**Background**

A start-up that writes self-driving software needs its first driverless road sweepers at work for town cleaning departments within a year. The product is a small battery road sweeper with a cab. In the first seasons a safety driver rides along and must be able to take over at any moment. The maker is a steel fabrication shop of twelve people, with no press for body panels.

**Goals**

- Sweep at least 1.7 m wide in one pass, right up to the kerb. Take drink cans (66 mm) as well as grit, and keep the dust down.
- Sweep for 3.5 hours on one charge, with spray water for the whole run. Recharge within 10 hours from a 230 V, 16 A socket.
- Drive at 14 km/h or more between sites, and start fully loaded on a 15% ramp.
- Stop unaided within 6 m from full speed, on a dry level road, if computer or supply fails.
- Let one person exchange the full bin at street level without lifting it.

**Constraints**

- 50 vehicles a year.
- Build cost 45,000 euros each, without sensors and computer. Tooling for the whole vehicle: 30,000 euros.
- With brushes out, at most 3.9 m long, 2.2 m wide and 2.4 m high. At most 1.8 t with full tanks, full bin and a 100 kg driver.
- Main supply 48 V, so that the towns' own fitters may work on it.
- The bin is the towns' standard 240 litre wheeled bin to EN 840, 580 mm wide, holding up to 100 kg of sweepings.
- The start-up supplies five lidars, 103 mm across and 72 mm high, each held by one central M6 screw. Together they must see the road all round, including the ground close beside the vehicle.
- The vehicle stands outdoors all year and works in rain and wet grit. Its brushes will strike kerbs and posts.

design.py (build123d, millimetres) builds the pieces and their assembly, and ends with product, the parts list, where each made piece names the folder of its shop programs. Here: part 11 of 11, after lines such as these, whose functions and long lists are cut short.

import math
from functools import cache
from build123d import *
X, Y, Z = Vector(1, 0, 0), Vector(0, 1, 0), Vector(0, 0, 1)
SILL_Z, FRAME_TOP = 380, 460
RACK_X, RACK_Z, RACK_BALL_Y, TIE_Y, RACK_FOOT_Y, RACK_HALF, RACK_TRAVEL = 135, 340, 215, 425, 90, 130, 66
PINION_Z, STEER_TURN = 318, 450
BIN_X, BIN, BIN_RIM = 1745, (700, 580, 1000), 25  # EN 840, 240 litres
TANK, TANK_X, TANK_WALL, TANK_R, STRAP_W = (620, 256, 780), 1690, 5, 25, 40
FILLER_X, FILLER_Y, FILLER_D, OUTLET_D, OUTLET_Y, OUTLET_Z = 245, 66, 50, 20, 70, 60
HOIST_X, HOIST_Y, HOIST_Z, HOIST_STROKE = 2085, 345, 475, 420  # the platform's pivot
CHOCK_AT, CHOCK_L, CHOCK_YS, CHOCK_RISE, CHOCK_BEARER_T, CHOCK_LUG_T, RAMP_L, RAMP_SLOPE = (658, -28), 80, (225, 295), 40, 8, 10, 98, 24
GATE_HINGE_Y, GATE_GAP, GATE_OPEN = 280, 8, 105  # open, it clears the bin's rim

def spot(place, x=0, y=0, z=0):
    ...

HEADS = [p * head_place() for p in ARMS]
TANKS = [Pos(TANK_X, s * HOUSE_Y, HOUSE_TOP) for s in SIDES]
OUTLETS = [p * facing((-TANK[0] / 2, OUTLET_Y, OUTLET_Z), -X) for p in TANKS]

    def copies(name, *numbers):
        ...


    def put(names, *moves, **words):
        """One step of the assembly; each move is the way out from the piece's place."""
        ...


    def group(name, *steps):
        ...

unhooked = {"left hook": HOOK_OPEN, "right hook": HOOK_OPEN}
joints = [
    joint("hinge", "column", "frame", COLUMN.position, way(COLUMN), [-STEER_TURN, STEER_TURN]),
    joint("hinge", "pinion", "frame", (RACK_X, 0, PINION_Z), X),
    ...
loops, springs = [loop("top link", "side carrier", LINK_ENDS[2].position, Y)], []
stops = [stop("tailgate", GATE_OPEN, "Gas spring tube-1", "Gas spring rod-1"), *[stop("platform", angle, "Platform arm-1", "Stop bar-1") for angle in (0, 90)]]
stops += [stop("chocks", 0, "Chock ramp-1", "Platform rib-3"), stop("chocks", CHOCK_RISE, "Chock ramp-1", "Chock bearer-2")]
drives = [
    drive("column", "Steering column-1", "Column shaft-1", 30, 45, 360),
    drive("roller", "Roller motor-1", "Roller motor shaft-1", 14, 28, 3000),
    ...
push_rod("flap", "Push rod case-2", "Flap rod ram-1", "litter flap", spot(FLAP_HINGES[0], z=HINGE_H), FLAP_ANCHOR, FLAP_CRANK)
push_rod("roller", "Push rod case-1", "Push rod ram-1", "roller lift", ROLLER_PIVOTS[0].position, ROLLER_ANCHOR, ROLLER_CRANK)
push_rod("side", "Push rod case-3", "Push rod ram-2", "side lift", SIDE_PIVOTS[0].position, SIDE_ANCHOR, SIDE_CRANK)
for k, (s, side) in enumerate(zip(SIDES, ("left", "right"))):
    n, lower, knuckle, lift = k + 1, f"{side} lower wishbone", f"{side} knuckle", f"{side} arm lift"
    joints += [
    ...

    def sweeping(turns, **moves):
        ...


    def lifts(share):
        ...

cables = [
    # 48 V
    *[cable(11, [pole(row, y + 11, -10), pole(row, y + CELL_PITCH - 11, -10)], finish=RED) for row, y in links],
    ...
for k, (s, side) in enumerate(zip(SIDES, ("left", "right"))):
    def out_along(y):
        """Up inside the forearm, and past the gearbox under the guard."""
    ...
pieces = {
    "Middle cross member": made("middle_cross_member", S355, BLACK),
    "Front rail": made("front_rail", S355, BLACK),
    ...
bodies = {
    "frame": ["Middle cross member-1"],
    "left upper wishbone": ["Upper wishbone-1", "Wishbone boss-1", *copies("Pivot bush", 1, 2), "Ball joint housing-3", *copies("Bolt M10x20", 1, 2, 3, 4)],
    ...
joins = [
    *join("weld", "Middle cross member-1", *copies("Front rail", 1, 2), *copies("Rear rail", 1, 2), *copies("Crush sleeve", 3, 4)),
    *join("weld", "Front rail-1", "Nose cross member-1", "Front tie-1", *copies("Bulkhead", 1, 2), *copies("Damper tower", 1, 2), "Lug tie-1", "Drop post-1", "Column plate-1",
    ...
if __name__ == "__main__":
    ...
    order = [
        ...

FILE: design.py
        group("left arm",
            group("left rear arm",
                put("Lift tube-1"),
                put(copies("Pivot boss", 9, 10), -60 * Z),
                put("Crank stub-6", -20 * Z),
                put("Clevis-13", -20 * Z),
                put("Swing web-1", -60 * Z),
                put("Swing cheek-1", -20 * Z),
                put("Swing cheek-2", -70 * Y),
                put("Spring post-1", -30 * Z),
                put("Pivot bush-25", 30 * Y),
                put("Pivot bush-26", -30 * Y, -40 * Z),
                put("Pivot bush-27", 30 * Y, -40 * Z),
                put("Pivot bush-28", -30 * Y)),
            put("@left rear arm"),
            group("left forearm",
                put("Forearm top-1"),
                put(copies("Forearm side", 1, 2), -20 * Z),
                put("Arm root plate-1", -140 * Z),
                put("Pivot boss-13", -100 * Z),
                put("Head plate-1", -100 * Z),
                put("Spring ear-1", -40 * Z),
                put("Forearm tie-1", -40 * Z),
                put("Pivot bush-33", -30 * Z),
                put("Pivot bush-34", 30 * Z)),
            put("@left forearm", -60 * Y),
            put("Pivot pin-17", 90 * Z),
            put("E-clip 12-21", (65.78, 23.94, 0)),
            put("Swing spring-1", -40 * Z),
            put(["Disc gearmotor-3", "Disc spindle-3"], -40 * Z),
            group("left guard",
                put("Drive guard-1"),
                put("Nozzle stay-1", -90 * Y),
                put("Hose grommet-1", (-3.26, -1.19, 19.7)),
                put("Nozzle-1", (16.07, 5.85, 46.98)),
                put("Lock nut M12-2", (-12.86, -4.68, -37.59))),
            put("@left guard", 160 * Z),
            put(copies("Screw M8x20", 1, 2, 3, 4), (-6.53, -2.38, 39.39)),
            put("Key-3", (27.76, 10.1, 5.21), -40 * Z),
            put("Disc flange-3", (9.79, 3.56, -59.09)),
            put("End washer-3", -30 * Z),
            put("Bolt M8x20-25", (6.53, 2.38, -39.39)),
            put("Disc spacer-1", -40 * Z),
            group("left front brush",
                put("Brush plate-3"),
                put("Front brush-1", -80 * Z),
                put(copies("Bolt M8x16", 17, 18, 19, 20), (-6.53, -2.38, 39.39))),
            put("@left front brush", -60 * Z),
            put(copies("Bolt M8x45", 3, 4, 5, 6), (9.79, 3.56, -59.09))),
        put("@left arm", -110 * Z),
        group("right arm",
            group("right rear arm",
                put("Lift tube-2"),
                put(copies("Pivot boss", 11, 12), -60 * Z),
                put("Crank stub-7", -20 * Z),
                put("Clevis-14", -20 * Z),
                put("Swing web-2", -60 * Z),
                put("Swing cheek-3", -20 * Z),
                put("Swing cheek-4", 70 * Y),
                put("Spring post-2", -30 * Z),
                put("Pivot bush-29", -30 * Y),
                put("Pivot bush-30", 30 * Y, -40 * Z),
                put("Pivot bush-31", -30 * Y, -40 * Z),
                put("Pivot bush-32", 30 * Y)),
            put("@right rear arm"),
            group("right forearm",
                put("Forearm top-2"),
                put(copies("Forearm side", 3, 4), -20 * Z),
                put("Arm root plate-2", -140 * Z),
                put("Pivot boss-14", -100 * Z),
                put("Head plate-2", -100 * Z),
                put("Spring ear-2", -40 * Z),
                put("Forearm tie-2", -40 * Z),
                put("Pivot bush-35", -30 * Z),
                put("Pivot bush-36", 30 * Z)),
            put("@right forearm", 60 * Y),
            put("Pivot pin-18", 90 * Z),
            put("E-clip 12-22", (65.78, -23.94, 0)),
            put("Swing spring-2", -40 * Z),
            put(["Disc gearmotor-4", "Disc spindle-4"], -50 * Z),
            group("right guard",
                put("Drive guard-2"),
                put("Nozzle stay-2", 90 * Y),
                put("Hose grommet-2", (-3.26, 1.19, 19.7)),
                put("Nozzle-2", (16.07, -5.85, 46.98)),
                put("Lock nut M12-3", (-12.86, 4.68, -37.59))),
            put("@right guard", 160 * Z),
            put(copies("Screw M8x20", 5, 6, 7, 8), (-6.53, 2.38, 39.39)),
            put("Key-4", (27.76, -10.1, 5.21), -40 * Z),
            put("Disc flange-4", (9.79, -3.56, -59.09)),
            put("End washer-4", -30 * Z),
            put("Bolt M8x20-26", (6.53, -2.38, -39.39)),
            put("Disc spacer-2", -40 * Z),
            group("right front brush",
                put("Brush plate-4"),
                put("Front brush-2", -80 * Z),
                put(copies("Bolt M8x16", 21, 22, 23, 24), (-6.53, 2.38, 39.39))),
            put("@right front brush", -60 * Z),
            put(copies("Bolt M8x45", 7, 8, 9, 10), (9.79, -3.56, -59.09))),
        put("@right arm", -110 * Z),
        put("Pivot pin-19", -90 * Y, -40 * Z),
        put("Pivot pin-20", -90 * Y),
        put("Pivot pin-21", 90 * Y, -40 * Z),
        put("Pivot pin-22", 90 * Y),
        put(copies("E-clip 12", 23, 24, 25, 26), -40 * Z),
        put(["Push rod case-4", "Push rod ram-3"], -90 * Z),
        put(["Push rod case-5", "Push rod ram-4"], -90 * Z),
        put(copies("Eye pin", 13, 15), -50 * Y),
        put(copies("Eye pin", 14, 16), 50 * Y),
        put("E-clip 5-13", -7 * X, 60 * Y, -40 * Z),
        put("E-clip 5-14", -7 * X, -60 * Y, -40 * Z),
        put(copies("E-clip 5", 15, 16), -40 * X),
        put("Brake drum-1", -100 * Y),
        put("Brake drum-2", 100 * Y),
        put("Brake drum-3", -110 * Y),
        put("Brake drum-4", 110 * Y),
        put(["Rim-1", "Tyre-1"], -140 * Y),
        put(["Rim-2", "Tyre-2"], 140 * Y),
        put(["Rim-3", "Tyre-3"], -160 * Y),
        put(["Rim-4", "Tyre-4"], 160 * Y),
        put(copies("Wheel bolt", 1, 2, 3, 4, 9, 10, 11, 12), -50 * Y),
        put(copies("Wheel bolt", 5, 6, 7, 8, 13, 14, 15, 16), 50 * Y),
    ]
    product = {
        "name": "Driverless compact road sweeper",
        "yearly": 50,
        "pieces": pieces,
        "bodies": bodies,
        "joins": joins,  # weld-on hinges, door pulls and hook clamps are welded before painting, with the door held in its opening; the order brings them late
        "joints": joints,
        "loops": loops,
        "stops": stops,
        "springs": springs,
        "couples": [
            {"follows": "pinion", "drive": "column", "ratio": -1, "between": ["Bevel output-1", "Bevel input-1"], "unit": True},
            {"follows": "rack", "drive": "pinion", "ratio": -RACK_TRAVEL / STEER_TURN, "between": ["Rack-1", "Pinion-1"], "unit": True},
            {"follows": "roller rotor", "drive": "roller", "between": ["Motor pulley-1", "Roller pulley-1"], "belt": "Roller belt-1"},
            {"follows": "boot drum", "drive": "head drum", "between": ["Drum lagging-1", "Drum lagging-2"], "belt": "Conveyor belt-1"}],
        "drives": drives,
        "rolls": {"along": [-1, 0, 0], "wheels": [[f"{side} {axle} wheel", f"Tyre-{2 * i + k + 1}"] for i, axle in enumerate(("front", "rear")) for k, side in enumerate(("left", "right"))]},
        "tools": [{"on": "Wheeled bin-1", "at": [BIN_X, 0, FRAME_TOP + BIN[2] / 2], "payload_kg": 100}]
        + [{"on": f"Water tank-{k + 1}", "at": list(spot(p, z=TANK[2] / 2)), "payload_kg": 110} for k, p in enumerate(TANKS)]
        + [{"on": f"Front brush-{k + 1}", "at": list(p.position), "payload_kg": 2} for k, p in enumerate(HEADS)],  # litter, water, and wet dirt in the tufts

        "carries": [{"on": ["Seat-1"], "newtons": 1000}],
        "cables": cables,
        # Screws in tapped holes, and set screws, go in with medium threadlocker
        "order": order,
        "show": [
            {"move": lifts(1), "seconds": 0.7},
            {"move": lifts(0), "light": True, "seconds": 0.7},
            {"move": sweeping(3, roll=900), "seconds": 1.5, "steady": True},
            {"move": sweeping(5, roll=1400, column=300, **{"left lower wishbone": 0.4, "right lower wishbone": 0.4, "right forearm": 30}), "seconds": 1, "steady": True},
            {"move": sweeping(7, roll=1900, column=0, **{"right forearm": 0}), "seconds": 1, "steady": True},
            {"move": unhooked, "seconds": 0.3},
            {"move": {"tailgate": GATE_OPEN}, "seconds": 0.7},
            {"move": {"platform": 90, "chocks": CHOCK_RISE}, "seconds": 0.5},
            {"move": {"bin lift": HOIST_STROKE - 70}, "seconds": 0.6},
            {"move": {"bin lift": HOIST_STROKE, "chocks": 0}, "seconds": 0.3}],
        "spec": {
            "grams": 1180000,
            "volts": 48,
            "run_hours": 3.5,
            # From each tank on, the water runs in hoses and a bought pump to the two nozzles; the flows end at the tanks' outlets
            "flows": [{"of": "water", "bar": 0.1, "in": list(spot(tank, FILLER_X, FILLER_Y, TANK[2] - 25)), "out": list(spot(outlet, z=20)), "bore": 6} for tank, outlet in zip(TANKS, OUTLETS)]}}
